Visit note: builder of small assembly and packing machines.

They need a cam indexer with flange output: a gearbox that turns a steadily running horizontal shaft into equal steps of an upright flange carrying a round work dial, with a firm pause after each step. With their sister plants and two similar customers we expect 600 a year.

**Duty.** Eight stations, one step per input turn, 60 steps a minute, two shifts. The dial must stand still at least 0.2 s, held both ways, and stop within 30 arc seconds. Peak dial torque is 90 N m, inertia included. The dial and work press down with 3.5 kN; tools push sideways with 2.8 kN at dial-seat height.

**Drive.** Their gear motor gives 45 N m at 60 rpm. On larger lines a stronger motor also drives the next unit through the input shaft, which then carries up to 200 N m in all, and a chain may pull 3 kN sideways at the middle of a shaft end.

**Fit (all given).**
- Bed: four M10 on 210 x 130.
- Input axis 85 mm above the bed; dial axis 80 mm from it along the 210 side. Each lies 40 mm from the pattern's centre.
- Shaft ends on both sides 25 h6 x 50, keyways to DIN 6885.
- Dial: 15 mm thick, bore 45 H7, six M8 and one 8 mm dowel on a 70 circle, underside 180 mm above the bed.

**Limits.** 270 mm long, centred on the bolt pattern; 330 mm over the shaft ends; 40 kg without the dial.

**Surroundings.** Indoors, dusty; water and cleaner run off the dial. No oil on the bed. Fitters must take up wear on the machine, without draining it.

**Price.** Works cost at or below 1,500 euros, with nothing in it for new machine tools or dies.

**Our means.** We are a mid-sized drive builder: grinding, welding, gear cutting, presses, laser cutting, painting, turning, milling up to five axes, heat treatment. Foundries, forges, moulders, sintering and stamping firms and bearing stockists supply us.

## Design

**What a one-second cycle asks**

One input turn takes 1 s and must hold a 45° step and at least 0.2 s of rest, so the step may use at most 288° of the turn. The load cases are 90 N m at the dial, 3.5 kN down, 2.8 kN sideways at 180 mm height, and at the input 200 N m together with a 3 kN side pull.

**Decisions**

1. **A waisted cam with a tapered rib, and rollers set radially round a turret.** Plate cams need parallel axes, so they would add a bevel pair. A cylindrical cam suits crossed axes, but its rollers run in parallel flanks, and moving the cam nearer does not remove play. Here two rollers straddle a wedge: each 0.1 mm of cam movement closes each flank by 0.1 x sin 22.5° = 0.04 mm. That answers, for the cam, the call to take up wear from outside.

2. **270° of step, 90° of rest, modified sine.** Rest is 0.25 s. A 300° step would leave 0.17 s. A 180° step would raise the peak speed ratio from 1.76 x 45/270 = 0.29 to 0.44, and the pressure angle at the roller's tip from about 24° to 33°. At 0.29, 90 N m asks 26 N m of the motor before friction.

3. **Eight bought rollers, 22 x 12, at a mean radius of 42.5 mm.** In dwell the rib is 8.3 mm thick at its crest and 18.6 mm at its root. A 26 mm roller would thin the crest to about 4 mm. Tangential force is 90/0.0425 = 2.1 kN, and the flank, sloping up to 18° there, presses with 2.2 kN. On the 12 mm stud, 6.5 mm out from its seat, that bends with 14 N m, or about 85 MPa.

4. **A nitrided cam in 31CrMoV9.** With one roller carrying everything over 10 mm of contact, I estimate 850 MPa on the flank, which needs a hard surface. Grinding a free-form rib needs a machine that the price does not allow. The rib is therefore milled on five axes, nitrided and polished. That alone can leave 0.01 mm of flank error, or 49 arc seconds at the dial. Over the 90° of rest, however, the flanks are plain cones, and there they are ground: a wheel no wider than a roller stands in the roller's place while the cam rocks on its bore.

5. **One bearing above the turret and one below.** Putting both above would leave about 12 mm between them: 81 mm from turret to dial seat, less 17 for the flange, 8 for the seal and 43.5 for two bearings. Straddling the turret puts the load centres about 84 mm apart. The side load then gives 2.8 x 138/84 = 4.6 kN on the upper bearing (30210) and 1.8 kN on the lower (30206). The upper bearing's taper turns about a third of its load, 1.6 kN, into downward thrust. With the dial's 3.5 kN that makes 5.1 kN, which goes through the lower bearing, a screwed cap and a carrier into the housing.

6. **Shaft and turret in one piece of 42CrMo4, with a separate C45 flange.** The turret and its rollers reach 49.6 mm from the axis and go in through a 100 mm bore. The flange comes off to change the seal. Four M8 screws of class 12.9 at 42 N m give about 26 kN each. At 13 mm radius, friction of 0.11 carries 150 N m. Two dowels fix the angle.

7. **Eccentric sleeves round the input bearings.** Each sleeve's bore is 0.5 mm off centre. Turning both alike by 15° moves the cam 0.13 mm. Slots and twelve threaded holes let six screws clamp at any angle. Screwed retainers set the bearing preload and centre the cam; lock rings jam them. O-rings stay seated, so the oil stays in.

8. **A through shaft in 42CrMo4.** Under steady load the weakest place is the inner end of a 25 mm end's keyway. Counting only a 21 mm core, 200 N m gives 110 MPa of shear and the side pull 66 MPa of bending, about 200 MPa combined. At the bearing the pull bends the 30 mm seat with 3 kN x 71.5 mm = 215 N m, or 81 MPa, reversing every turn. Fatigue at its fillet and at the keyway must be worked out before release.

9. **A cored iron housing, 240 x 160 x 170.** A solid iron block of that size would weigh 47 kg. A casting gives the chamber, the thick bearing walls and the recessed side panels in one piece, and 600 a year carries a pattern and core. The cam, 104 across, cannot pass the 75 mm sleeve bores. The length limit leaves 43 mm beyond the cam, so an 86 x 112 opening goes in the end wall, under a flush cover. M10 threads are also provided on top and on both sides.

10. **Oil below, grease above.** About a litre of oil stands at the sight glass, 95 mm up, and reaches the cam, rollers and three bearings. The upper bearing lies above it and takes grease through a nipple. Whatever runs in round the flange leaves through four holes, a gutter and a weep hole before it can stand on the dust-lipped seal.

**Making 600 a year**

- Housing, sleeves, output cover, carrier: sand cast iron, then machined. They need draft on cast walls, stock on machined faces and thread reliefs.
- Cam: turned, broached, rough milled, stress relieved, bore ground, rib finished from that bore, with 0.03 mm left on both flanks over the rest. The 3 mm root fillet suits a ball cutter. After nitriding, the flanks are ground over the rest and the remainder of the rib is polished.
- Input shaft: turned, keyways milled, nitrided, ground on centres.
- Output shaft: turned from bar, as forging dies do not pay; roller seats cut on five axes, journals ground last. The pitch of the seats is then measured from the journals, and shafts more than 0.002 mm out are rejected.
- Flange, retainers, lock rings, cap: turned from C45.
- Access cover, gasket, shim: laser cut from stock sheet.
- Bought: taper bearings, rollers (those over 0.002 mm of runout rejected, the rest sorted into sets of eight alike in diameter to 0.002 mm), seals, O-rings, locknut, tab washer, cam key, dowels, screws, plugs, copper rings, sight glass, nipple, grease shield.

**Assembly**

1. Screw the carrier in from below and start the cap.
2. Fit rollers, bearings, grease shield and dowels to the output shaft; lower it in from above.
3. Fit the shim, which sets roller height, and the cover. Set preload with the cap and lock it.
4. Press in the output seal, degrease the joint and screw on the flange.
5. Bring the cam in through the end opening with its dwell rib between two rollers. Push the keyed shaft through; fit tab washer and locknut.
6. On each side fit bearing, sleeve and sealed retainer. Set preload and mesh, clamp the sleeve, jam the lock ring.
7. Close the opening, fit drain plug, sight glass and nipple, fill, fit the top plugs, grease and run in.

**Check against the visit**

| Target | Verdict |
|---|---|
| Eight stops, one step per turn, 60 a minute | Met by the cam's form; two-shift life to be tested |
| Rest 0.2 s, held both ways | Met: 0.25 s, two rollers on the rib |
| 30 arc seconds | To be tested, and may be missed: 0.01 mm of flank error is 49 arc seconds, so rib, rollers and seats may share only 0.006 mm. Each gets 0.002 mm: the rib's flanks are ground over the rest, rollers are sorted by runout and diameter, and output shafts by the pitch of their roller seats. All this adds to the works cost, and a trial batch must show whether the grinding holds its share and how many rollers and shafts pass. The bearings' runout comes on top of the 0.006 mm, so the shares must be cut and bearings of a closer runout class chosen until all fit within it, and the batch must also be measured at the dial |
| 90 N m at the dial | Design load 100 N m; joint and rollers to be tested |
| 3.5 kN down, 2.8 kN sideways | Design loads 4.1 and 3.2 kN; weight and taper thrust add 850 N to each carrier screw; bearing life to be tested |
| Motor 45 N m | 26 N m before friction; to be tested |
| 200 N m through, 3 kN side pull | Shaft laid out for 235 N m and 3.4 kN, its fatigue strength not yet shown; sleeve friction, estimated at 7.5 kN against about 6 kN (5.2 from the chain, 0.8 from the cam), to be tested |
| Bed, shaft and dial fits | Met in size: M10 on 210 x 130, input axis 85 mm up, dial axis 80 mm from it, ends 25 x 50, dial seat 180 mm up, spigot 45, six M8 and an 8 mm dowel hole on 70; h6 and the spigot's fit have still to go on the drawings |
| 270 long, 330 over shaft ends | Met: 240 and 290 |
| 40 kg | Met: 34 kg |
| Wear taken up without draining | Met for cam and input bearings: sleeves and retainers turn from outside, though a sprocket or coupling over 68 mm across must first come off the shaft to free the lock ring. Missed for the output bearings: their cap faces the bed, so the buyer must be asked for an opening under it, or the adjuster must move |
| Splashes and dust out, oil in | To be tested; the input seals have no dust lip, which type AS would add |
| 1,500 euros | Not costed: quotes and shop times must be added up before release; served by a rib ground only over its rest, bar stock, sand castings and catalogue parts |

Weak spots, of which I accept the last two:
- Near the ends of a step the cam multiplies motor torque many times, so a jammed dial can break the rollers. A dial that can jam needs an overload clutch set to 150 N m. None is in the model yet, and the buyer must be asked whether the dial can jam.
- A 0.3 mm mesh correction also lowers the cam by 0.1 mm.
- The cam has only 2 mm of metal over its keyway's corners in the narrow rims at its ends, which the key does not reach, and about 4 mm beside the rib, which covers the waist there.

design.py (build123d, millimetres) builds the pieces and their assembly, and ends with product, the parts list, where each made piece names the folder of its shop programs. Its other words: bodies: what moves as one, the first standing still; joins: how the copies of a body hold; joints: a tree, each at 0 in the pose drawn; followers: pushed along until they touch; order: each copy with the way it comes from, and how far; show: about six seconds of the product at work; stands: false if it is held, hung or bolted down; mounted: what a wall, door or bench holds; pushed: stays until it is moved on; carries: the load of its use; yearly: how many are made in a year; spec: the ratings, loads, sizes and flows of such a product; fills: oil, gas, sand, potting or vacuum in a vessel, not drawn. Part 1 of 2:

FILE: design.py
"""Globoidal cam indexer, size 80, with flange output: 8 stops, 270 degrees of index, modified sine."""
import math
from collections import namedtuple

from build123d import *


# Layout
CENTRES = 80
LENGTH, HEIGHT = 240, 170
WIDTH = 160
END, SIDE, AXIS_Z = LENGTH / 2, WIDTH / 2, HEIGHT / 2
INPUT_X, OUTPUT_X = -CENTRES / 2, CENTRES / 2
EDGE, BREAK, SHOULDER_R = 1, 0.5, 0.8  # chamfers, and the fillet at a loaded shoulder
TIGHT, STUD_TIGHT, DOWEL_TIGHT = 0.02, 0.03, 0.01  # interference under a bearing cone, of a follower in its P7 seat and of an m6 dowel
SLIP, PUSH, NOSE_PLAY = 0.02, 0.01, 0.1  # play of a spigot, of cam and flange on their shafts, and of a threaded plug's nose
TRACK_UNDER = 0.1  # seal tracks are h11, so that a cone passes without scoring them

# Housing, outside
PANEL_H, PANEL_R = 120, 10
CAM_PANEL_X, CAM_PANEL_ARC = -90, 56
TURRET_PANEL_X, TURRET_PANEL_ARC = 11, 65
CORNER_X, CORNER_BEVEL = 85, 7
CAM_PANEL_DEPTH, TURRET_PANEL_DEPTH, CORNER_DEPTH = 6, 10, 30
DRAFT = 1.5  # on the panels' walls
NOTCH_X, NOTCH_W, NOTCH_H, NOTCH_R, NOTCH_DEPTH = -58, 40, 17, 5, 3
SIDE_HOLES = (180, 146)
FOOT_HOLES = (210, 130)  # in top and bottom
PLUG_PITCH = 16

# Housing, inside
WALL, FLOOR, ROOF = 20, 24, 27
ROOM_PLAN = [(-98, 47), (15, 47), (26, 58), (66, 58), (END - WALL, 24)]  # x and half width of the oil chamber
ROOM_R = 5
SEAT_D, SEAT_Y = 99, 66  # recesses for the sleeves' flanges
BORE_D, LOWER_BORE_D, INPUT_BORE_D = 100, 80, 75
GUTTER_D, GUTTER_Z, WEEP_D, WEEP_Y = 102, 159, 5, 31  # what runs in round the flange leaves at the turret end
GREASE_Z, NIPPLE_FACE, NIPPLE_SINK = 148.5, 25, 11
OPENING, OPENING_R = (86, 112), 12
LID, LID_R, LID_T, LID_SINK = (116, 144), 12, 6, 7
LID_PITCH = (50, 64)
GASKET, GASKET_R, GASKET_T, GASKET_SET = (110, 138), 7, 1, 0.8  # a ledge under the cover's rim sets the squeeze
DRAIN_Z, SIGHT_Z, WINDOW_D = 31, 95, 17

# Tapped holes: thread, pitch, depth of thread, depth drilled
Tap = namedtuple("Tap", "d pitch depth drilled")
MOUNT_TAP, DIAL_TAP, COVER_TAP = Tap(10, 1.5, 16, 20), Tap(8, 1.25, 12, 14), Tap(5, 0.8, 11, 12.5)
SLEEVE_TAP, FLANGE_TAP, CARRIER_TAP = Tap(6, 1, 11.5, 14), Tap(8, 1.25, 16, 19), Tap(5, 0.8, 9, 10.5)
LOCK_TAP, STUD_TAP, NIPPLE_TAP = Tap(5, 0.8, 20, 22), Tap(6, 1, 11, 13), Tap(6, 1, 8, 21)
STUD_SCREW_L, STUD_SCREW_SUNK = 8, 1.25

# Cap screws to ISO 4762: thread, length, head, key; clearance hole, counterbore and its depth
Screw = namedtuple("Screw", "d length head key hole cbore sink")
COVER_SCREW, SLEEVE_SCREW, FLANGE_SCREW = Screw(5, 12, 8.5, 4, 5.5, 10, 5.2), Screw(6, 16, 10, 5, 6.6, 0, 0), Screw(8, 25, 13, 6, 9, 14, 9)
SCREW_HOLE, SCREW_CSINK = COVER_SCREW.hole, 11.2

# Oil ports after DIN 3852: thread, pitch, spot face (with room for the tool) and its depth; sealing ring's diameter and thickness
Port = namedtuple("Port", "d pitch face sink ring ring_t")
FILL, DRAIN, SIGHT = Port(8, 1, 13, 2, 12, 1), Port(12, 1.5, 19, 5, 16, 1.5), Port(20, 1.5, 38, 9, 24, 1.5)

# Taper roller bearings to ISO 355 and shaft seals to DIN 3760
Bearing = namedtuple("Bearing", "bore od width cone cup corner roller rollers angle lean apex reach")
SMALL = Bearing(30, 62, 17.25, 16, 14, 1, 7.5, 16, 13.856, 11.927, -100.123, 111.295)  # 30206
LARGE = Bearing(50, 90, 21.75, 20, 17, 1.5, 9.4, 20, 15.996, 14.12, -127.99, 143.474)  # 30210
Seal = namedtuple("Seal", "track od width dust_lip")
INPUT_SEAL, OUTPUT_SEAL = Seal(SMALL.bore - TRACK_UNDER, 47, 7, False), Seal(LARGE.bore - TRACK_UNDER, 72, 8, True)
CORD, GLAND_W, GLAND_DEPTH = 2, 2.65, 1.6  # O-rings and their grooves

# Locknut to DIN 981 with its tab washer, and keys to DIN 6885
Nut = namedtuple("Nut", "d od face width tab washer")
KM8 = Nut(40, 58, 50, 9, 6, 62)
FINE_PITCH, WASHER_T, TAB_DEPTH, RELIEF_W, RELIEF_DEPTH = 1.5, 1.25, 3, 2.65, 1.2
Key = namedtuple("Key", "width height length shaft hub")
CAM_KEY = Key(12, 8, 45, 5, 3.3)

# Cam, turret and followers
STOPS, INDEX_ANGLE = 8, 270
STEP = 360 / STOPS
ROLLER_D, ROLLER_W, ROLLER_BORE, COLLAR_T = 22, 12, 16, 0.5
STUD_D, STUD_L, STUD_HOLE, DIMPLE_AT, DIMPLE_D, PULLER_TAP = 12, 16, 17, 9, 4, Tap(6, 1, 6, 7.5)
TURRET_D, TURRET_FLAT, TURRET_T, TURRET_R = 76, 36, 28, 2
CAM_D, CAM_W, CAM_HUB, CAM_L, CAM_BORE, RIB_FILLET = 104, 56, 54, 60, 42, 3
CREST_R, ROOT_R = 39, 52  # of the rib, from the turret's axis
RIB_END, RIB_STEP = 230, 5  # degrees from mid-dwell, each way, and from section to section
EASE, EASE_INNER, EASE_OUTER = 0.5, (150, 210), (210, 250)  # no roller rubs two flanks, and the rib's ends lead in

# Input side; Y is measured from the housing's middle
SHAFT_D, SHAFT_NOSE = 25, 28
SHAFT_L, SHOULDER_Y, LEAD_IN = 50, 95, 3
END_KEY = Key(8, 7, 45, 4, 3.3)  # DIN 6885 keyway, open at the shaft's end
SHAFT_END = SHOULDER_Y + SHAFT_L
CAM_COLLAR, CAM_SEAT_Y, NUT_THREAD_Y, CONE_Y, CONE_SHOULDER = 52, 26, 42, 45, 38
TAB_SLOT_Y, CUP_Y = CAM_SEAT_Y + BREAK, CONE_Y + SMALL.width
ECCENTRIC, SLOT_SWING = 0.5, 15  # turning both sleeves moves the cam toward the turret or away from it
SLEEVE_FLANGE, SLEEVE_CIRCLE, SLEEVE_COLLAR, SLEEVE_GLAND_Y, CLAMP_Y, COLLAR_Y = 98, 87, 76, 60, 73, SIDE + 0.5
CUP_SHOULDER, CAGE_ROOM = 54, 2  # what backs a small cup stays clear of the cage
RETAINER_D, RETAINER_BOSS, SHAFT_HOLE, RING_D = 70, 60, 31, 100  # M70 x 1.5
RING_T, HOOK_D, HOOK_HOLES = 10, 6, 6  # the lock ring's rim takes a pin hook spanner
PIN_D, PIN_CIRCLE, PINS = 4, 53, 4
RETAINER_THREAD, BOSS_Y, PIN_DEPTH, SEAL_Y, NOSE_GLAND = 9, 92, 6, 84, 2
THREAD_Y = (COLLAR_Y - RETAINER_THREAD, COLLAR_Y + RING_T)

# Output side; Z is measured from the housing's base
COVER_D, COVER_TOP = 125, HEIGHT + 8
FLANGE_D, FLANGE_Z = 90, HEIGHT + 10
SPIGOT_D, SPIGOT_TOP = 45, FLANGE_Z + 15
DIAL_CIRCLE, DIAL_SCREWS, DIAL_DOWEL = 70, 6, Tap(8, 0.2, 12, 14)  # a dowel hole is reamed 0.2 over its drill
FLANGE_UNDER, FLANGE_CIRCLE, PILOT_D, PILOT_Z, SHAFT_TOP = 163, 26, 45, 169, 174
DOWEL, DOWEL_L, DOWEL_IN, DOWEL_CIRCLE = Tap(6, 0.2, 11, 13), 20, 10, 32  # between flange and shaft
FLANGE_DOWEL = DOWEL._replace(d=DOWEL.d + SLIP, pitch=DOWEL.pitch + SLIP)  # reamed F7, so that the dowels stay in the shaft
COVER_CIRCLE, COVER_HOLE, SHIM_T = 112, 66, 0.3  # the shim is picked to bring the followers level with the cam
SEAL_Z, UPPER_CUP_Z, UPPER_SHOULDER, LOWER_CUP_Z, SHAFT_FOOT = 161, 146, 58, 28, 29
GREASE_ROOM, GREASE_ROOM_Z, GREASE_HOLE, CHANNEL_W, SHIELD_T = 80, 151, 3, 4.15, 0.3
CARRIER_D, CARRIER_CIRCLE, CARRIER_SINK, CARRIER_TOP, SUNK, LOCK_Z, OIL_HOLE = 106, 92, 10, 44, 0.3, 5, 4
CAP_FACE, CAP_RIM, CAP_NOTCH = SUNK + 1, 60, 8
COVER_GLAND_Z, CARRIER_GLAND_Z, CAP_GLAND_Z = 153.5, 15, 17
COVER_BOTTOM, SHIELD_Z, LOWER_CONE_Z = UPPER_CUP_Z - LARGE.cup, UPPER_CUP_Z - LARGE.width - SHIELD_T, LOWER_CUP_Z + SMALL.width
TURRET_Z = (AXIS_Z - TURRET_T / 2, AXIS_Z + TURRET_T / 2)

# Turned outlines, as (diameter, height) or (diameter, height, chamfer); a negative chamfer is the radius of a fillet
SHAFT_HALF = [(CONE_SHOULDER, NUT_THREAD_Y), (CONE_SHOULDER, CONE_Y), (SMALL.bore + TIGHT, CONE_Y, -SHOULDER_R),
              (SMALL.bore + TIGHT, CUP_Y), (INPUT_SEAL.track, CUP_Y + 1), (INPUT_SEAL.track, SHOULDER_Y - LEAD_IN),
              (SHAFT_NOSE, SHOULDER_Y), (SHAFT_D, SHOULDER_Y, -SHOULDER_R), (SHAFT_D, SHAFT_END, EDGE), (0, SHAFT_END)]
SHAFT_MIDDLE = [(CONE_SHOULDER, 4 - NUT_THREAD_Y, -SHOULDER_R), (CAM_COLLAR, 4 - NUT_THREAD_Y, BREAK), (CAM_COLLAR, -CAM_L / 2, BREAK),
                (CAM_BORE - PUSH, -CAM_L / 2, -SHOULDER_R), (CAM_BORE - PUSH, CAM_SEAT_Y, BREAK), (KM8.d, CAM_SEAT_Y), (KM8.d, NUT_THREAD_Y - EDGE)]
CAM_HOLE = [(0, CAM_L / 2), (CAM_BORE + 2 * EDGE, CAM_L / 2), (CAM_BORE, CAM_L / 2 - EDGE)]
SLEEVE_OUT = [(INPUT_BORE_D - SLIP, CONE_Y, EDGE), (INPUT_BORE_D - SLIP, SEAT_Y), (SLEEVE_FLANGE, SEAT_Y),
              (SLEEVE_FLANGE, CLAMP_Y), (SLEEVE_COLLAR, CLAMP_Y), (SLEEVE_COLLAR, COLLAR_Y)]
SLEEVE_MOUTH = [(SMALL.od - 2, CONE_Y + 3), (SMALL.od + 4, CONE_Y)]
SLEEVE_STEP_Y = THREAD_Y[0] - RELIEF_W
SLEEVE_IN = [(RETAINER_D, COLLAR_Y, BREAK), (RETAINER_D, SLEEVE_STEP_Y), (SMALL.od, SLEEVE_STEP_Y, EDGE), (SMALL.od, CONE_Y)]
RETAINER_OUT = [(SMALL.od - NOSE_PLAY, CUP_Y, BREAK), (SMALL.od - NOSE_PLAY, THREAD_Y[0]), (RETAINER_D, THREAD_Y[0], EDGE),
                (RETAINER_D, THREAD_Y[1], BREAK), (RETAINER_BOSS, THREAD_Y[1]), (RETAINER_BOSS, BOSS_Y, BREAK)]
RETAINER_IN = [(SHAFT_HOLE, BOSS_Y), (SHAFT_HOLE, SEAL_Y), (INPUT_SEAL.od, SEAL_Y),
               (INPUT_SEAL.od, CUP_Y + CAGE_ROOM, EDGE), (CUP_SHOULDER, CUP_Y + CAGE_ROOM), (CUP_SHOULDER, CUP_Y)]
LOCK_RING = [(RETAINER_D, 0, BREAK), (RING_D, 0, BREAK), (RING_D, RING_T, BREAK), (RETAINER_D, RING_T, BREAK)]
OUTPUT_FOOT = [(SMALL.bore + TIGHT, SHAFT_FOOT, EDGE), (SMALL.bore + TIGHT, LOWER_CONE_Z, -SHOULDER_R), (CONE_SHOULDER, LOWER_CONE_Z),
               (CONE_SHOULDER, TURRET_Z[0], -TURRET_R), (TURRET_D, TURRET_Z[0], BREAK)]
OUTPUT_HEAD = [(PILOT_D - PUSH, SHAFT_TOP, BREAK), (PILOT_D - PUSH, PILOT_Z), (OUTPUT_SEAL.track, FLANGE_UNDER),
               (OUTPUT_SEAL.track, UPPER_CUP_Z), (LARGE.bore + TIGHT, UPPER_CUP_Z - 1), (LARGE.bore + TIGHT, SHIELD_Z, -SHOULDER_R),
               (UPPER_SHOULDER, SHIELD_Z), (UPPER_SHOULDER, TURRET_Z[1], -TURRET_R), (TURRET_D, TURRET_Z[1], BREAK)]
FLANGE_OUT = [(0, SPIGOT_TOP), (SPIGOT_D, SPIGOT_TOP, EDGE), (SPIGOT_D, FLANGE_Z), (FLANGE_D, FLANGE_Z, EDGE), (FLANGE_D, FLANGE_UNDER, BREAK)]
FLANGE_IN = [(LARGE.bore + 1, FLANGE_UNDER), (PILOT_D, PILOT_Z + BREAK), (PILOT_D, SHAFT_TOP), (0, SHAFT_TOP)]
COVER_OUT = [(BORE_D - SLIP, COVER_BOTTOM, EDGE), (BORE_D - SLIP, HEIGHT + SHIM_T), (COVER_D, HEIGHT + SHIM_T), (COVER_D, COVER_TOP, EDGE)]
COVER_ABOVE = [(FLANGE_D + 1, COVER_TOP, BREAK), (FLANGE_D + 1, SEAL_Z), (OUTPUT_SEAL.od, SEAL_Z, BREAK),
               (OUTPUT_SEAL.od, SEAL_Z - OUTPUT_SEAL.width), (COVER_HOLE, SEAL_Z - OUTPUT_SEAL.width)]
COVER_BELOW = [(LARGE.od, COVER_BOTTOM, BREAK), (LARGE.od, UPPER_CUP_Z), (GREASE_ROOM, UPPER_CUP_Z),
               (GREASE_ROOM, GREASE_ROOM_Z), (COVER_HOLE, GREASE_ROOM_Z)]
CAP_SEAT = SUNK + RETAINER_THREAD + RELIEF_W
CARRIER_OUT = [(LOWER_BORE_D - SLIP, CARRIER_TOP, EDGE), (LOWER_BORE_D - SLIP, CARRIER_SINK),
               (CARRIER_D, CARRIER_SINK), (CARRIER_D, SUNK, BREAK)]
CARRIER_IN = [(RETAINER_D, SUNK, BREAK), (RETAINER_D, CAP_SEAT), (SMALL.od, CAP_SEAT, EDGE), (SMALL.od, CARRIER_TOP, 2 * EDGE)]
CAP_OUT = [(CAP_RIM, LOWER_CUP_Z), (CAP_RIM, FLOOR), (SMALL.od - NOSE_PLAY, FLOOR - EDGE), (SMALL.od - NOSE_PLAY, CAP_FACE + RETAINER_THREAD),
           (RETAINER_D, CAP_FACE + RETAINER_THREAD, EDGE), (RETAINER_D, CAP_FACE, BREAK)]

# Radial holes: diameter at their mouths, height, count, drill, depth
Radial = namedtuple("Radial", "circle z count d depth")
HOOK_PLACES = Radial(RING_D, RING_T / 2, HOOK_HOLES, HOOK_D, PIN_DEPTH)
GREASE_WAYS, WEEP_WAYS = Radial(BORE_D, GREASE_Z, 2, GREASE_HOLE, 12), Radial(BORE_D, FLANGE_UNDER, 4, WEEP_D, 6)
OIL_WAYS = Radial(LOWER_BORE_D, FLOOR + OIL_HOLE / 2, 4, OIL_HOLE, 11)

COVER_SCREWS, CARRIER_SCREWS = list(PolarLocations(COVER_CIRCLE / 2, 10, 90)), list(PolarLocations(CARRIER_CIRCLE / 2, 6, 90))
FLANGE_SCREWS, DOWELS = list(PolarLocations(FLANGE_CIRCLE / 2, 4, 45)), list(PolarLocations(DOWEL_CIRCLE / 2, 2))
SLEEVE_SCREWS, JACK_HOLES = list(PolarLocations(SLEEVE_CIRCLE / 2, 6)), list(PolarLocations(SLEEVE_CIRCLE / 2, 2, 30))
SLEEVE_HOLES = list(PolarLocations(SLEEVE_CIRCLE / 2, 180 // SLOT_SWING))  # one slot's length apart, so a sleeve clamps at any angle
MARK, MARK_D, MARK_DEPTH = (0, -SLEEVE_CIRCLE / 2), 5, 1
LID_SCREWS = [(i * LID_PITCH[0], j * LID_PITCH[1]) for i in (-1, 0, 1) for j in (-1, 0, 1) if i or j]

MIDDLE = Plane((0, 0, AXIS_Z), x_dir=(1, 0, 0), z_dir=(0, 1, 0))
CAM_END = Plane((-END, 0, AXIS_Z), x_dir=(0, -1, 0), z_dir=(-1, 0, 0))
TURRET_END = Plane((END, 0, 0), x_dir=(0, 1, 0), z_dir=(1, 0, 0))
UP, DOWN = (Align.CENTER, Align.CENTER, Align.MIN), (Align.CENTER, Align.CENTER, Align.MAX)
FLIP = Rot(0, 180, 0)
PORTS = [*[(FILL, Pos(NOTCH_X + s * PLUG_PITCH / 2, 0, HEIGHT - NOTCH_DEPTH)) for s in (-1, 1)],
         (DRAIN, Pos(END, 0, DRAIN_Z) * Rot(0, 90, 0)), (SIGHT, Pos(END, 0, SIGHT_Z) * Rot(0, 90, 0))]
STATIONS = [Rot(0, 0, STEP * (k + 0.5)) * Pos(TURRET_FLAT, 0, AXIS_Z) * Rot(0, 90, 0) for k in range(STOPS)]
STUD_SCREWS = [Rot(0, 0, STEP * (k + 0.5)) * Pos(TURRET_FLAT - DIMPLE_AT, 0, TURRET_Z[0]) * FLIP for k in range(STOPS)]
NIPPLE = TURRET_END.location * Pos(0, GREASE_Z, -NIPPLE_SINK)
END_HOLES = {"weep hole": (WEEP_Y, SEAL_Z, WEEP_D, 43), "way to the cap's set screw": (0, LOCK_Z, SCREW_HOLE, 28)}  # y, z, drill, depth


def half_section(rows):
    """The half section of a turned piece, with its chamfers and fillets."""
    with BuildSketch(Plane.XZ) as sketch:
        Polygon(*[(row[0] / 2, row[1]) for row in rows], align=None)
        for d, z, size in (row for row in rows if len(row) == 3):
            corner = sketch.vertices().sort_by_distance((d / 2, z, 0))[0]
            chamfer(corner, size) if size > 0 else fillet(corner, -size)
    return sketch.sketch


def mirrored(rows):
    return [(d, -z, *rest) for d, z, *rest in reversed(rows)]


def drill_round(holes):
    with PolarLocations(holes.circle / 2, holes.count), Locations(Pos(0, 0, holes.z) * Rot(0, 90, 0)):
        Hole(holes.d / 2, holes.depth)


def counterbore(screw):
    CounterBoreHole(screw.hole / 2, screw.cbore / 2, screw.sink)


def groove(d, z, depth=GLAND_DEPTH, width=GLAND_W):
    """Cuts a groove in diameter d from z upward; a negative depth goes outward from a bore."""
    mouth, floor = d + math.copysign(BREAK, depth), d - 2 * depth
    revolve(half_section([(floor, z), (mouth, z), (mouth, z + width), (floor, z + width)]), Axis.Z, mode=Mode.SUBTRACT)


def tapped(tap):
    """What drill and tap take out below z = 0."""
    core = (tap.d - tap.pitch) / 2
    with BuildPart() as hole:
        Cylinder(tap.d / 2, tap.depth, align=DOWN)
        Cylinder(core, tap.drilled, align=DOWN)
        with Locations((0, 0, -tap.drilled)):
            Cone(0, core, core * math.tan(math.radians(20)), align=DOWN)
    return hole.part


def keyseat(d, start, end, width, depth):
    """A round-ended slot along the +X side of a shaft."""
    with BuildPart() as slot:
        with BuildSketch(Plane.YZ.offset(d / 2 - depth)):
            with Locations((0, (start + end) / 2)):
                SlotOverall(abs(end - start), width, rotation=90)
        extrude(amount=depth + 1)
        fillet(slot.edges().group_by(Axis.X)[0], BREAK)
    return slot.part


def panel(edge, arc):
    """A side panel's outline: it runs out past the housing's end and gives way round the input."""
    with BuildSketch() as sketch:
        with Locations((edge + math.copysign(END / 2, edge - INPUT_X), 0)):
            Rectangle(END, PANEL_H)
        with Locations((INPUT_X, 0)):
            Circle(arc, mode=Mode.SUBTRACT)
        fillet([v for v in sketch.vertices() if math.isclose(v.X, edge)], PANEL_R)
    return sketch.sketch


def side_recesses():
    """What is cast into the front: two panels, the corner behind the turret and two notches."""
    foot = CORNER_X + (CORNER_DEPTH - TURRET_PANEL_DEPTH - CORNER_BEVEL) * math.tan(math.radians(DRAFT))
    with BuildPart() as recesses:
        extrude(panel(TURRET_PANEL_X, TURRET_PANEL_ARC), CORNER_DEPTH, taper=DRAFT)
        with BuildSketch(Plane.XZ) as barrel:
            Polygon((0, TURRET_PANEL_DEPTH), (CORNER_X, TURRET_PANEL_DEPTH), (foot, CORNER_DEPTH - CORNER_BEVEL),
                    (foot + CORNER_BEVEL, CORNER_DEPTH), (LENGTH, CORNER_DEPTH), (LENGTH, SIDE), (0, SIDE), align=None)
            fillet(barrel.vertices().filter_by_position(Axis.X, foot - 0.1, END), PANEL_R)
        extrude(amount=AXIS_Z, both=True, mode=Mode.SUBTRACT)
        extrude(panel(CAM_PANEL_X, CAM_PANEL_ARC), CAM_PANEL_DEPTH, taper=DRAFT)
        with BuildSketch():
            with Locations((NOTCH_X, -AXIS_Z), (NOTCH_X, AXIS_Z)):
                RectangleRounded(NOTCH_W, 2 * NOTCH_H, NOTCH_R)
        extrude(amount=NOTCH_DEPTH, taper=45)
    return MIDDLE.offset(-SIDE) * recesses.part


def oil_room():
    """The cored chamber, narrow at the cam and wide round the turret."""
    left, right = ROOM_PLAN[0][0], ROOM_PLAN[-1][0]
    with BuildPart() as room:
        with BuildSketch(Plane.XY.offset(FLOOR)):
            Polygon((right, 0), *ROOM_PLAN[::-1], (left, 0), align=None)
        extrude(amount=HEIGHT - ROOF - FLOOR)
        draft([f for f in room.faces() if abs(f.normal_at().Y) < 0.1], Plane.ZX, DRAFT)
        fillet(room.edges().filter_by_position(Axis.Y, 1, SIDE), ROOM_R)
        mirror(about=Plane.XZ)
    return room.part


def make_housing():
    with BuildPart() as rim:  # the turret panel's chamfer
        extrude(offset(panel(TURRET_PANEL_X, TURRET_PANEL_ARC), EDGE, mode=Mode.PRIVATE), 2 * EDGE, taper=45)
    with BuildPart() as housing:
        Box(LENGTH, SIDE, HEIGHT, align=(Align.CENTER, Align.MAX, Align.MIN))
        chamfer(housing.edges().filter_by(Axis.Y), EDGE)
        chamfer(housing.edges().group_by(Axis.Y)[0], EDGE)
        add(side_recesses(), mode=Mode.SUBTRACT)
        add(MIDDLE.offset(-SIDE) * rim.part, mode=Mode.SUBTRACT)
        chamfer(housing.edges().sort_by_distance((END, CORNER_DEPTH - SIDE, AXIS_Z))[0], EDGE)
        with Locations(MIDDLE.offset(-SIDE).location * FLIP), GridLocations(*SIDE_HOLES, 2, 2):
            add(tapped(MOUNT_TAP), mode=Mode.SUBTRACT)
        with Locations(MIDDLE.offset(-SEAT_Y)), Locations((INPUT_X, ECCENTRIC)):
            Cylinder(SEAT_D / 2, SIDE - SEAT_Y, align=DOWN, mode=Mode.SUBTRACT)
            with Locations(FLIP):
                CounterSinkHole(INPUT_BORE_D / 2, INPUT_BORE_D / 2 + EDGE, SEAT_Y, 90)
                with Locations(*SLEEVE_HOLES):
                    add(tapped(SLEEVE_TAP), mode=Mode.SUBTRACT)
        mirror(about=Plane.XZ)
        with BuildSketch(Plane.XZ):  # the notches run across top and bottom
            with Locations(Pos(NOTCH_X, 0), Pos(NOTCH_X, HEIGHT) * Rot(0, 0, 180)):
                Trapezoid(NOTCH_W, NOTCH_DEPTH, 45, align=(Align.CENTER, Align.MIN))
        extrude(amount=SIDE, both=True, mode=Mode.SUBTRACT)
        add(oil_room(), mode=Mode.SUBTRACT)
        top, bottom = Pos(OUTPUT_X, 0, HEIGHT), Pos(OUTPUT_X, 0, CARRIER_SINK) * FLIP
        with Locations((OUTPUT_X, 0, GUTTER_Z)):
            CounterSinkHole(BORE_D / 2, GUTTER_D / 2, ROOF, 90)
        with Locations(bottom):
            Cylinder(CARRIER_D / 2 + BREAK, CARRIER_SINK, align=UP, mode=Mode.SUBTRACT)
            CounterSinkHole(LOWER_BORE_D / 2, LOWER_BORE_D / 2 + EDGE, WALL, 90)
        for place, screws, tap in ((top, COVER_SCREWS, COVER_TAP), (bottom, CARRIER_SCREWS, CARRIER_TAP)):
            with Locations(place), Locations(*screws):
                add(tapped(tap), mode=Mode.SUBTRACT)
        with Locations(Pos(0, 0, HEIGHT), FLIP), GridLocations(*FOOT_HOLES, 2, 2):
            add(tapped(MOUNT_TAP), mode=Mode.SUBTRACT)
        with BuildSketch(CAM_END):
            RectangleRounded(*OPENING, OPENING_R)
        extrude(amount=-WALL - 10, mode=Mode.SUBTRACT)
        with BuildSketch(CAM_END):
            RectangleRounded(LID[0] + 1, LID[1] + 1, LID_R)
        extrude(amount=GASKET_SET - LID_SINK, mode=Mode.SUBTRACT)
        with BuildSketch(CAM_END):
            RectangleRounded(GASKET[0] + 1, GASKET[1] + 1, GASKET_R)
        extrude(amount=-LID_SINK, mode=Mode.SUBTRACT)
        with Locations(CAM_END.offset(-LID_SINK)), Locations(*LID_SCREWS):
            add(tapped(COVER_TAP), mode=Mode.SUBTRACT)
        with Locations(NIPPLE):
            Cylinder(NIPPLE_FACE / 2, NIPPLE_SINK, align=UP, mode=Mode.SUBTRACT)
            add(tapped(NIPPLE_TAP), mode=Mode.SUBTRACT)
        for y, z, d, depth in END_HOLES.values():
            with Locations(TURRET_END), Locations((y, z)):
                Hole(d / 2, depth)
        for port, place in PORTS:
            with Locations(place):
                CounterBoreHole(port.d / 2, port.face / 2, port.sink, ROOF)
    return housing.part


def make_access_cover():
    with BuildPart() as cover:
        with BuildSketch():
            RectangleRounded(*LID, LID_R)
        extrude(amount=LID_T)
        with Locations(Plane.XY.offset(LID_T)), Locations(*LID_SCREWS):
            CounterSinkHole(SCREW_HOLE / 2, SCREW_CSINK / 2, counter_sink_angle=90)
    return cover.part


def make_gasket():
    with BuildPart() as gasket:
        with BuildSketch():
            RectangleRounded(*GASKET, GASKET_R)
            RectangleRounded(*OPENING, OPENING_R, mode=Mode.SUBTRACT)
            with Locations(*LID_SCREWS):
                Circle(SCREW_HOLE / 2, mode=Mode.SUBTRACT)
        extrude(amount=GASKET_T)
    return gasket.part


def modified_sine(t):
    """The share of a step that is done after share t of the index."""
    if t > 0.5:
        return 1 - modified_sine(1 - t)
    if t < 1 / 8:
        return max(math.pi * t - math.sin(4 * math.pi * t) / 4, 0) / (math.pi + 4)
    return (2 + math.pi * t - 9 / 4 * math.sin((1 + 4 * t) * math.pi / 3)) / (math.pi + 4)


def turret_angle(cam_angle):
    """Both angles count from mid-dwell."""
    share = (abs(cam_angle) - (360 - INDEX_ANGLE) / 2) / INDEX_ANGLE
    return math.copysign(STEP * modified_sine(share), cam_angle)


def flank(angle, side, reach):
    """Radius and height, in the cam's section at this angle, where a roller touches at reach from the turret's axis."""
    start, end = EASE_INNER if side * angle > 0 else EASE_OUTER
    roller = ROLLER_D / 2 + EASE * modified_sine((abs(angle) - start) / (end - start))
    turned = angle
    for _ in range(12):  # the contact leads or trails the roller's axis by the pressure angle
        swing = math.radians(turret_angle(turned) - side * STEP / 2)
        rate = turret_angle(turned + 0.5) - turret_angle(turned - 0.5)
        radius = CENTRES - reach * math.cos(swing)
        pressure = math.atan2(reach * rate, radius)
        across, ahead = side * roller * math.cos(pressure), side * roller * math.sin(pressure)
        out = radius + across * math.sin(swing)
        turned = angle + math.degrees(math.atan2(ahead, out))
    return math.hypot(out, ahead), reach * math.sin(swing) + across * math.cos(swing)


def globoid(radius, width):
    """A drum whose waist is an arc about the turret's axis."""
    with BuildPart() as drum:
        with BuildSketch(Plane.XZ):
            Rectangle(CAM_D / 2, width, align=(Align.MIN, Align.CENTER))
            with Locations((CENTRES, 0)):
                Circle(radius, mode=Mode.SUBTRACT)
        revolve(axis=Axis.Z)
    return drum.part


def make_cam():
    def on_root(edge):
        x, y, z = edge @ 0.5
        return math.hypot(CENTRES - math.hypot(x, y), z) > ROOT_R - 0.01

    reaches = list(range(CREST_R - 3, ROOT_R + 3, 3))
    with BuildPart() as cam:
        for angle in range(-RIB_END, RIB_END + 1, RIB_STEP):
            with BuildSketch(Plane.XZ.rotated((0, 0, angle))):
                with BuildLine():
                    lower, upper = [Edge.make_spline([flank(angle, side, r) for r in reaches], parameters=reaches) for side in (1, -1)]
                    add([lower, upper])
                    Line(lower @ 0, upper @ 0)
                    Line(lower @ 1, upper @ 1)
                make_face()
        loft()
        add(globoid(CREST_R, CAM_W), mode=Mode.INTERSECT)
        add(globoid(ROOT_R, CAM_W))
        fillet(cam.edges().filter_by(GeomType.BSPLINE).filter_by(on_root), RIB_FILLET)
        Cylinder(CAM_HUB / 2, CAM_L)
        revolve(half_section(CAM_HOLE + mirrored(CAM_HOLE)), Axis.Z, mode=Mode.SUBTRACT)
        Box(CAM_BORE / 2 + CAM_KEY.hub, CAM_KEY.width, CAM_L, align=(Align.MIN, Align.CENTER, Align.CENTER), mode=Mode.SUBTRACT)
    return cam.part


def make_input_shaft():
    """The locknut clamps the cam against the collar."""
    drive_keyway = keyseat(SHAFT_D, SHAFT_END - END_KEY.length, SHAFT_END + END_KEY.width, END_KEY.width, END_KEY.shaft)
    with BuildPart() as shaft:
        revolve(half_section(mirrored(SHAFT_HALF) + SHAFT_MIDDLE + SHAFT_HALF), Axis.Z)
        groove(KM8.d, CAM_SEAT_Y, RELIEF_DEPTH, RELIEF_W)
        add(keyseat(KM8.d, TAB_SLOT_Y, CUP_Y, KM8.tab + 1, TAB_DEPTH), mode=Mode.SUBTRACT)
        add([drive_keyway, drive_keyway.mirror(Plane.XY)], mode=Mode.SUBTRACT)
        add(keyseat(CAM_BORE, -CAM_KEY.length / 2, CAM_KEY.length / 2, CAM_KEY.width, CAM_KEY.shaft), mode=Mode.SUBTRACT)
    return shaft.part


def make_eccentric_sleeve():
    """The origin is on the axis of the outside; the bore is off centre toward the mark. The jacking holes also take a face spanner."""
    with BuildPart() as bore:
        revolve(half_section([(0, CONE_Y), (0, COLLAR_Y + 1), (RING_D, COLLAR_Y + 1), (RING_D, COLLAR_Y), *SLEEVE_IN]), Axis.Z)
        with Locations((0, 0, SLEEVE_STEP_Y)):
            Cylinder(RETAINER_D / 2 + BREAK, RELIEF_W, align=UP)
    arc = CenterArc((0, 0), SLEEVE_CIRCLE / 2, -SLOT_SWING, 2 * SLOT_SWING)
    with BuildPart() as sleeve:
        revolve(half_section([*SLEEVE_MOUTH, *SLEEVE_OUT, (SLEEVE_MOUTH[0][0], COLLAR_Y)]), Axis.Z)
        groove(INPUT_BORE_D, SLEEVE_GLAND_Y)
        with Locations((0, -ECCENTRIC)):
            add(bore.part, mode=Mode.SUBTRACT)
        with BuildSketch(Plane.XY.offset(SEAT_Y)), PolarLocations(0, len(SLEEVE_SCREWS)):
            SlotArc(arc.edge(), SLEEVE_SCREW.hole)
        extrude(amount=CLAMP_Y - SEAT_Y, mode=Mode.SUBTRACT)
        with Locations((0, 0, CLAMP_Y)):
            with Locations(*JACK_HOLES):
                Hole(SLEEVE_TAP.d / 2)
            with Locations(MARK):
                Hole(MARK_D / 2, MARK_DEPTH)
    return sleeve.part


def make_retainer():
    """Screwed in until its nose preloads the bearing; the seal sits behind its face."""
    with BuildPart() as retainer:
        revolve(half_section(RETAINER_OUT + RETAINER_IN), Axis.Z)
        groove(SMALL.od, CUP_Y + NOSE_GLAND)
        with Locations((0, 0, BOSS_Y)), PolarLocations(PIN_CIRCLE / 2, PINS):
            Hole(PIN_D / 2, PIN_DEPTH)
    return retainer.part


def make_lock_ring():
    """It jams the retainer against the sleeve's collar and covers the sleeve's screws."""
    with BuildPart() as ring:
        revolve(half_section(LOCK_RING), Axis.Z)
        drill_round(HOOK_PLACES)
    return ring.part


def make_output_shaft():
    """In one piece with the turret."""
    with BuildPart() as shaft:
        revolve(half_section([(0, SHAFT_FOOT), *OUTPUT_FOOT, *OUTPUT_HEAD[::-1], (0, SHAFT_TOP)]), Axis.Z)
        with Locations(*STATIONS):
            Box(TURRET_T + 1, TURRET_FLAT, ROLLER_W, align=UP, mode=Mode.SUBTRACT)
            Hole((STUD_D - STUD_TIGHT) / 2, STUD_HOLE)
        with Locations(*STUD_SCREWS):
            Hole(STUD_TAP.d / 2, STUD_TAP.depth)
        for places, tap in ((FLANGE_SCREWS, FLANGE_TAP), (DOWELS, DOWEL)):
            with Locations((0, 0, SHAFT_TOP)), Locations(*places):
                add(tapped(tap), mode=Mode.SUBTRACT)
    return shaft.part


def make_output_flange():
    """Screwed and dowelled to the shaft's end; with it off, the seal and the cover come out upward."""
    with BuildPart() as flange:
        revolve(half_section(FLANGE_OUT + FLANGE_IN), Axis.Z)
        with Locations((0, 0, FLANGE_Z)), PolarLocations(DIAL_CIRCLE / 2, DIAL_SCREWS):
            add(tapped(DIAL_TAP), mode=Mode.SUBTRACT)
        with Locations((0, DIAL_CIRCLE / 2, FLANGE_Z)):
            add(tapped(DIAL_DOWEL), mode=Mode.SUBTRACT)
        with Locations((0, 0, SPIGOT_TOP)), Locations(*FLANGE_SCREWS):
            counterbore(FLANGE_SCREW)
        with Locations(Pos(0, 0, SHAFT_TOP) * FLIP), Locations(*DOWELS):
            add(tapped(FLANGE_DOWEL), mode=Mode.SUBTRACT)
    return flange.part


def make_output_cover():
    """Grease comes round the channel into the room between bearing and seal."""
    with BuildPart() as cover:
        revolve(half_section(COVER_OUT + COVER_ABOVE + COVER_BELOW[::-1]), Axis.Z)
        groove(BORE_D, COVER_GLAND_Z)
        groove(BORE_D, GREASE_Z - CHANNEL_W / 2, width=CHANNEL_W)
        drill_round(GREASE_WAYS)
        drill_round(WEEP_WAYS)
        with Locations((0, 0, COVER_TOP)), Locations(*COVER_SCREWS):
            counterbore(COVER_SCREW)
    return cover.part


def make_shim():
    with BuildPart() as shim:
        with BuildSketch():
            Circle(COVER_D / 2)
            Circle(GUTTER_D / 2, mode=Mode.SUBTRACT)
            with Locations(*COVER_SCREWS):
                Circle(SCREW_HOLE / 2, mode=Mode.SUBTRACT)
        extrude(amount=SHIM_T)
    return shim.part


def make_lower_carrier():
    with BuildPart() as carrier:
        revolve(half_section(CARRIER_OUT + CARRIER_IN), Axis.Z)
        groove(LOWER_BORE_D, CARRIER_GLAND_Z)
        groove(RETAINER_D, CAP_SEAT - RELIEF_W, -BREAK, RELIEF_W)
        drill_round(OIL_WAYS)
        with Locations(Pos(CARRIER_D / 2, 0, LOCK_Z) * Rot(0, 90, 0)):
            Hole(LOCK_TAP.d / 2, LOCK_TAP.depth)
        with Locations(Pos(0, 0, SUNK) * FLIP), Locations(*CARRIER_SCREWS):
            counterbore(COVER_SCREW)
    return carrier.part


def make_blind_cap():
    """Screwed up against the lower cup, it preloads both output bearings; old oil leaves by the notches in its rim."""
    with BuildPart() as cap:
        revolve(half_section([(0, LOWER_CUP_Z), *CAP_OUT, (0, CAP_FACE)]), Axis.Z)
        groove(SMALL.od, CAP_GLAND_Z)
        with BuildSketch(Plane.XY.offset(FLOOR)):
            Circle(CUP_SHOULDER / 2)
            Rectangle(RETAINER_D, CAP_NOTCH)
        extrude(amount=LOWER_CUP_Z - FLOOR, mode=Mode.SUBTRACT)
        with Locations((0, 0, CAP_FACE)), PolarLocations(PIN_CIRCLE / 2, PINS):
            Hole(PIN_D / 2, PIN_DEPTH)
    return cap.part


# Bought parts, to their catalogue sizes
def make_cup(b):
    slope = math.tan(math.radians(b.angle))
    with BuildPart() as cup:
        Cylinder(b.od / 2, b.cup, align=UP)
        fillet(cup.edges().sort_by(Axis.Z)[0], b.corner)
        Cone(0.04 - b.apex * slope, 0.04 + (b.cup - b.apex) * slope, b.cup, align=UP, mode=Mode.SUBTRACT)
    return cup.part


def make_cone(b):
    taper, slope = math.tan(math.radians(b.angle - b.lean)), math.tan(math.radians(2 * b.lean - b.angle))
    long, low, high = 0.68 * b.cone, b.width - 0.87 * b.cone, b.width - 0.19 * b.cone
    d_low, d_high = [2 * (z - b.apex) * slope + 0.1 for z in (low, high)]
    cage, flare = (b.bore + b.od) / 4 + 0.2 * b.roller, 0.41 * b.cone * math.tan(math.radians(b.lean))
    lip, rib, front = 0.12 * b.roller, 0.35 * b.roller, b.width - b.cone
    with BuildPart() as cone:
        with Locations((0, 0, (low + high) / 2)):
            Cone(cage - flare, cage + flare, 0.82 * b.cone)
            Cone(cage - flare - lip, cage + flare - lip, 0.82 * b.cone, mode=Mode.SUBTRACT)
        with PolarLocations(0, b.rollers), Locations(Pos(0, 0, b.apex) * Rot(0, b.lean, 0) * Pos(0, 0, b.reach)):
            Cone((b.reach - long / 2) * taper, (b.reach + long / 2) * taper, long)
        revolve(half_section([(b.bore, front), (d_low + 2 * lip, front), (d_low + 2 * lip, low), (d_low, low), (d_high, high),
                              (d_high + 2 * rib, high), (d_high + 2 * rib, b.width), (b.bore, b.width, b.corner)]), Axis.Z)
    return cone.part


def make_grease_shield():
    """Clamped under the cone, its rim runs on the cup's face."""
    bore, knee, rim, rise = LARGE.bore + 2 * SHOULDER_R, LARGE.od - 10, LARGE.od - 3, LARGE.width - LARGE.cup - 0.05
    with BuildPart() as shield:
        revolve(half_section([(bore, 0), (knee, 0), (rim + SHIELD_T, rise), (rim, rise + SHIELD_T),
                              (knee - SHIELD_T, SHIELD_T), (LARGE.bore + 0.4, SHIELD_T)]), Axis.Z)
    return shield.part


def make_follower_stud():
    """Its collar bears on z = 0; a dimple takes the set screw, and the thread in its head a puller."""
    top = COLLAR_T + ROLLER_W
    with BuildPart() as stud:
        revolve(half_section([(0, -STUD_L), (STUD_D, -STUD_L, BREAK), (STUD_D, 0), (ROLLER_BORE, 0), (ROLLER_BORE, top), (0, top)]), Axis.Z)
        with Locations(Pos(STUD_D / 2, 0, -DIMPLE_AT) * Rot(0, 90, 0)):
            Cone(0, DIMPLE_D, DIMPLE_D, mode=Mode.SUBTRACT)
        with Locations((0, 0, top)):
            add(tapped(PULLER_TAP), mode=Mode.SUBTRACT)
    return stud.part


def make_follower_roller():  # it runs on needles behind an end plate
    with BuildPart() as roller:
        bore, top = ROLLER_BORE + 0.03, COLLAR_T + ROLLER_W
        revolve(half_section([(bore, COLLAR_T), (ROLLER_D, COLLAR_T, BREAK), (ROLLER_D, top, BREAK), (bore, top)]), Axis.Z)
    return roller.part


def make_seal(s):  # drawn as fitted; free, its case is larger and its lip tighter
    """The air side lies on z = 0."""
    case = [(0.93, 0), (1, 0.1), (1, 0.9), (0.93, 1), (0.76, 1), (0.72, 0.95), (0.72, 0.28)]
    lip = [(0.3, 0.28), (0.25, 0.42), (0.3, 0.56), (0.4, 0.66), (0.36, 0.88), (0.23, 0.95), (0, 0.72), (0.2, 0.28),
           *[(0.2, 0.18), (0, 0.1), (0, 0.04)] * s.dust_lip, (0.22, 0)]
    with BuildPart() as seal:
        revolve(half_section([(s.track + a * (s.od - s.track), b * s.width) for a, b in case]
                             + [(s.track + 2 * a * s.width, b * s.width) for a, b in lip]), Axis.Z)
    return seal.part


def make_o_ring(outside):
    with BuildPart() as ring:
        Torus((outside - CORD) / 2, CORD / 2)
    return ring.part


def make_locknut(n):
    with BuildPart() as nut:
        revolve(half_section([(n.d, 0), (n.face, 0), (n.od, 2), (n.od, n.width, BREAK), (n.d, n.width)]), Axis.Z)
        with PolarLocations(n.od / 2, 4):
            Box(n.tab - 1, n.tab, n.width, align=UP, mode=Mode.SUBTRACT)
    return nut.part


def make_tab_washer(n):
    rise = (n.washer - n.face) / 2 * math.tan(math.radians(25))
    with BuildPart() as washer:
        revolve(half_section([(0, 0), (n.face, 0), (n.washer, rise), (n.washer, rise + WASHER_T), (n.face, WASHER_T), (0, WASHER_T)]), Axis.Z)
        with BuildSketch():
            Circle(n.face / 2)
            with PolarLocations(n.face / 2, 13):
                Rectangle(n.washer - n.face + 1, n.tab - 0.2)
            with Locations((n.od / 2 + n.tab / 2, 0)):
                Rectangle(n.tab, n.tab, mode=Mode.SUBTRACT)
            Circle(n.d / 2 + 0.1, mode=Mode.SUBTRACT)
            with Locations((n.d / 2, 0)):
                Rectangle(2 * TAB_DEPTH - 1, n.tab)
        extrude(amount=n.width, mode=Mode.INTERSECT)
        with Locations((n.od / 2 - WASHER_T / 2, 0, 2)):  # one tab is bent into a slot of the nut
            Box(WASHER_T, n.tab - 0.2, 3, align=UP)
    return washer.part


def make_key(k):
    with BuildPart() as key:
        with BuildSketch():
            SlotOverall(k.length, k.width)
        extrude(amount=k.height)
        chamfer(key.edges().filter_by(Plane.XY), BREAK)
    return key.part


def hex_socket(top, flats, depth):
    with BuildSketch(Plane.XY.offset(top), mode=Mode.PRIVATE) as socket:
        RegularPolygon(flats / 2, 6, major_radius=False)
    extrude(socket.sketch, -depth, mode=Mode.SUBTRACT)


def make_cap_screw(s):
    with BuildPart() as screw:
        revolve(half_section([(0, -s.length), (s.d, -s.length, 0.6), (s.d, 0), (s.head, 0), (s.head, s.d, 0.08 * s.d), (0, s.d)]), Axis.Z)
        hex_socket(s.d, s.key, 0.55 * s.d)
    return screw.part


def make_dowel():
    with BuildPart() as dowel:
        Cylinder((DOWEL.d + DOWEL_TIGHT) / 2, DOWEL_L, align=UP)
        chamfer(dowel.edges().filter_by(GeomType.CIRCLE), BREAK)
    return dowel.part


GREASE_NIPPLE_D = 6  # thread, major diameter
GREASE_NIPPLE_DEEP = 5.5  # length of the thread
GREASE_NIPPLE_AF = 7  # hexagon, across flats
GREASE_NIPPLE_BODY = 3  # height of the hexagon
GREASE_NIPPLE_ANGLE = 0  # the head's lean from the thread's axis
GREASE_NIPPLE_Z = 3  # height at which the head's axis leaves the thread's
GREASE_NIPPLE_OUT = 0  # along the head's axis to its foot
GREASE_NIPPLE_HEAD = 6.5  # diameter of the head's bead, which the coupler grips


def make_grease_nipple_nipple():
    lean = math.radians(GREASE_NIPPLE_ANGLE)
    along = (math.sin(lean), 0, math.cos(lean))
    with BuildPart() as nipple:
        Cylinder(GREASE_NIPPLE_D / 2, GREASE_NIPPLE_DEEP, align=(Align.CENTER, Align.CENTER, Align.MAX))
        chamfer(nipple.edges().group_by(Axis.Z)[0], 0.6)
        with BuildSketch():
            RegularPolygon(GREASE_NIPPLE_AF / 2, 6, major_radius=False, rotation=30)  # a flat faces +x
        extrude(amount=GREASE_NIPPLE_BODY)
        with BuildSketch(Plane(origin=(0, 0, GREASE_NIPPLE_Z), x_dir=(along[2], 0, -along[0]), z_dir=(0, -1, 0))):  # half the head
            f = GREASE_NIPPLE_OUT
            Polygon((0, 0), (3, 0), (3, f), (2.45, f + 1.4), (2.45, f + 2.8), (GREASE_NIPPLE_HEAD / 2, f + 3.8), (GREASE_NIPPLE_HEAD / 2, f + 4.9), (1.6, f + 7.5), (0, f + 7.5), align=None)
        revolve(axis=Axis((0, 0, GREASE_NIPPLE_Z), along))
        with Locations(Plane(origin=(0, 0, GREASE_NIPPLE_Z), x_dir=(along[2], 0, -along[0]), z_dir=along).offset(GREASE_NIPPLE_OUT + 7.5)):
            Cylinder(1, 1, mode=Mode.SUBTRACT)
            with Locations((0, 0, -0.9)):
                Sphere(0.9)  # the ball that closes it
        with Locations((0, 0, -GREASE_NIPPLE_DEEP)):
            Cylinder(1.25, GREASE_NIPPLE_DEEP + GREASE_NIPPLE_Z, align=(Align.CENTER, Align.CENTER, Align.MIN), mode=Mode.SUBTRACT)
    return nipple.part


SET_SCREW_BRASS_D = 5  # thread, major diameter
SET_SCREW_BRASS_L = 12  # length with the tip
SET_SCREW_BRASS_PITCH = 0.8  # thread pitch, coarse
SET_SCREW_BRASS_KEY = 2.5  # hexagon socket, across flats
SET_SCREW_BRASS_SOCKET = 3  # socket depth
SET_SCREW_BRASS_TIP = 2.4  # tip diameter
SET_SCREW_BRASS_OUT = 1.2  # how far the tip stands out
SET_SCREW_BRASS_IN = 1.1  # how deep the tip sits in the screw


def make_set_screw_brass_screw():
    up = (Align.CENTER, Align.CENTER, Align.MIN)
    with BuildPart() as screw:
        with Locations((0, 0, SET_SCREW_BRASS_OUT)):
            Cylinder(SET_SCREW_BRASS_D / 2, SET_SCREW_BRASS_L - SET_SCREW_BRASS_OUT, align=up)
        chamfer(screw.edges().filter_by(GeomType.CIRCLE), 0.6 * SET_SCREW_BRASS_PITCH)
        with Locations((0, 0, SET_SCREW_BRASS_OUT)):
            Cylinder(SET_SCREW_BRASS_TIP / 2, SET_SCREW_BRASS_IN, align=up, mode=Mode.SUBTRACT)
        with BuildSketch(Plane.XY.offset(SET_SCREW_BRASS_L)):
            RegularPolygon(SET_SCREW_BRASS_KEY / 2, 6, major_radius=False)
        extrude(amount=-SET_SCREW_BRASS_SOCKET, mode=Mode.SUBTRACT)
    return screw.part


def make_set_screw_brass_tip():
    with BuildPart() as tip:
        Cylinder(SET_SCREW_BRASS_TIP / 2, SET_SCREW_BRASS_OUT + SET_SCREW_BRASS_IN, align=(Align.CENTER, Align.CENTER, Align.MIN))
        chamfer(tip.edges().sort_by(Axis.Z)[0], 0.08 * SET_SCREW_BRASS_TIP)
    return tip.part


def make_countersunk_screw():
    with BuildPart() as screw:
        revolve(half_section([(0, -16), (5, -16, BREAK), (5, -3.1), (SCREW_CSINK, 0), (0, 0)]), Axis.Z)
        hex_socket(0, 3, 2.2)
    return screw.part


def make_set_screw(d, length, point):
    with BuildPart() as screw:
        revolve(half_section([(0, -length), (d, -length, point), (d, 0), (0, 0)]), Axis.Z)
        hex_socket(0, d / 2, 0.39 * length)
    return screw.part


def make_plug(port, collar, vent=0):
    with BuildPart() as plug:
        revolve(half_section([(vent, -port.d), (port.d, -port.d, 0.7 * port.pitch), (port.d, 0), (collar, 0),
                              (collar, 3, BREAK), (vent, 3)]), Axis.Z)
        hex_socket(3, port.d / 2, port.d / 2)
    return plug.part


def make_sight_glass():
    with BuildPart() as glass:
        with BuildSketch():
            RegularPolygon(SIGHT.ring / 2, 6, major_radius=False)
        extrude(amount=7)
        Cylinder(SIGHT.d / 2, 10, align=DOWN)
        with Locations((0, 0, 7)):
            CounterBoreHole(WINDOW_D / 2 - 1.5, WINDOW_D / 2, 4)
    return glass.part


def make_sight_window():
    with BuildPart() as window:
        with Locations((0, 0, 3)):
            Cylinder(WINDOW_D / 2, 3, align=UP)
    return window.part


def make_sealing_ring(port):
    with BuildPart() as ring:
        Cylinder(port.ring / 2, port.ring_t, align=UP)
        Hole(port.d / 2 + 0.1)
    return ring.part

if __name__ == "__main__":
    input_axis = Pos(INPUT_X, 0, AXIS_Z) * Rot(-90, 0, 0)
    ends = [input_axis * Rot(180, 0, 0), input_axis]  # front, back
    bores = [input_axis * Pos(0, ECCENTRIC) * FLIP, input_axis * Pos(0, ECCENTRIC)]
    output_axis = Pos(OUTPUT_X, 0, 0)
    cap_lock = output_axis * Pos(RETAINER_D / 2, 0, LOCK_Z) * Rot(0, 90, 0)
    lid = CAM_END.offset(-LID_SINK).location
    rings = [place * Pos(0, 0, -port.sink) for port, place in PORTS]
    plugs = [place * Pos(0, 0, port.ring_t - port.sink) for port, place in PORTS]
    sleeve, retainer, small_cup, small_cone = make_eccentric_sleeve(), make_retainer(), make_cup(SMALL), make_cone(SMALL)
    stud, roller, stud_screw = make_follower_stud(), make_follower_roller(), make_set_screw(STUD_TAP.d, STUD_SCREW_L, 2.25)
    cap_screw, sleeve_screw, flange_screw = map(make_cap_screw, (COVER_SCREW, SLEEVE_SCREW, FLANGE_SCREW))
    lid_screw, lock_ring = make_countersunk_screw(), make_lock_ring()
    assembly = Compound(children=[
        make_housing(),  # Housing-1
        lid * make_gasket(),  # Gasket-1
        lid * Pos(0, 0, GASKET_SET) * make_access_cover(),  # Access cover-1
        *[lid * Pos(x, y, GASKET_SET + LID_T) * lid_screw for x, y in LID_SCREWS],  # Access screw
        input_axis * make_input_shaft(),  # Input shaft-1
        input_axis * make_cam(),  # Cam-1
        input_axis * Pos(CAM_BORE / 2 - CAM_KEY.shaft, 0) * Rot(0, 90, 0) * make_key(CAM_KEY),  # Cam key-1
        input_axis * Pos(0, 0, CAM_L / 2) * make_tab_washer(KM8),  # Cam tab washer-1
        input_axis * Pos(0, 0, CAM_L / 2 + WASHER_T) * make_locknut(KM8),  # Cam locknut-1
        *[bore * sleeve for bore in bores],  # Eccentric sleeve
        *[bore * Pos(0, 0, SLEEVE_GLAND_Y + GLAND_W / 2) * make_o_ring(INPUT_BORE_D) for bore in bores],  # Sleeve O-ring
        *[bore * place * Pos(0, 0, CLAMP_Y) * sleeve_screw for bore in bores for place in SLEEVE_SCREWS],  # Sleeve screw
        *[end * Pos(0, 0, CUP_Y) * FLIP * small_cup for end in ends],  # Small bearing cup
        *[end * Pos(0, 0, CUP_Y) * FLIP * small_cone for end in ends],  # Small bearing cone
        *[end * retainer for end in ends],  # Retainer
        *[end * Pos(0, 0, COLLAR_Y) * lock_ring for end in ends],  # Lock ring
        *[end * Pos(0, 0, CUP_Y + NOSE_GLAND + GLAND_W / 2) * make_o_ring(SMALL.od) for end in ends],  # Small O-ring
        *[end * Pos(0, 0, SEAL_Y) * FLIP * make_seal(INPUT_SEAL) for end in ends],  # Input seal
        output_axis * make_output_shaft(),  # Output shaft-1
        *[output_axis * place * stud for place in STATIONS],  # Follower stud
        *[output_axis * place * roller for place in STATIONS],  # Follower roller
        *[output_axis * place * Pos(0, 0, -STUD_SCREW_SUNK) * stud_screw for place in STUD_SCREWS],  # Stud set screw
        output_axis * make_output_flange(),  # Output flange-1
        *[output_axis * place * Pos(0, 0, SPIGOT_TOP - FLANGE_SCREW.sink) * flange_screw for place in FLANGE_SCREWS],  # Flange screw
        *[output_axis * place * Pos(0, 0, SHAFT_TOP - DOWEL_IN) * make_dowel() for place in DOWELS],  # Dowel
        output_axis * make_output_cover(),  # Output cover-1
        output_axis * Pos(0, 0, HEIGHT) * make_shim(),  # Shim-1
        output_axis * Pos(0, 0, COVER_GLAND_Z + GLAND_W / 2) * make_o_ring(BORE_D),  # Large O-ring-1
        output_axis * Pos(0, 0, SEAL_Z) * FLIP * make_seal(OUTPUT_SEAL),  # Output seal-1
        output_axis * Pos(0, 0, UPPER_CUP_Z) * FLIP * make_cup(LARGE),  # Large bearing cup-1
        output_axis * Pos(0, 0, UPPER_CUP_Z) * FLIP * make_cone(LARGE),  # Large bearing cone-1
        output_axis * Pos(0, 0, SHIELD_Z) * make_grease_shield(),  # Grease shield-1
        NIPPLE * make_grease_nipple_nipple(),  # Grease nipple-1
        *[output_axis * place * Pos(0, 0, COVER_TOP - COVER_SCREW.sink) * cap_screw for place in COVER_SCREWS],  # Cap screw
        output_axis * make_lower_carrier(),  # Lower carrier-1
        output_axis * Pos(0, 0, CARRIER_GLAND_Z + GLAND_W / 2) * make_o_ring(LOWER_BORE_D),  # Carrier O-ring-1
        *[output_axis * place * Pos(0, 0, SUNK + COVER_SCREW.sink) * FLIP * cap_screw for place in CARRIER_SCREWS],  # Cap screw
        output_axis * Pos(0, 0, LOWER_CUP_Z) * small_cup,  # Small bearing cup-3
        output_axis * Pos(0, 0, LOWER_CUP_Z) * small_cone,  # Small bearing cone-3
        output_axis * make_blind_cap(),  # Blind cap-1
        output_axis * Pos(0, 0, CAP_GLAND_Z + GLAND_W / 2) * make_o_ring(SMALL.od),  # Small O-ring-3
        cap_lock * make_set_screw_brass_screw(),  # Cap set screw-1
        cap_lock * make_set_screw_brass_tip(),  # Cap set screw tip-1
        *[place * make_sealing_ring(FILL) for place in rings[:2]],  # Fill sealing ring
        rings[2] * make_sealing_ring(DRAIN),  # Drain sealing ring-1
        rings[3] * make_sealing_ring(SIGHT),  # Sight sealing ring-1
        plugs[0] * make_plug(FILL, 12),  # Fill plug-1
        plugs[1] * make_plug(FILL, 12, vent=1),  # Breather plug-1
        plugs[2] * make_plug(DRAIN, 17),  # Drain plug-1
        plugs[3] * make_sight_glass(),  # Sight glass-1
        plugs[3] * make_sight_window(),  # Sight window-1
    ])
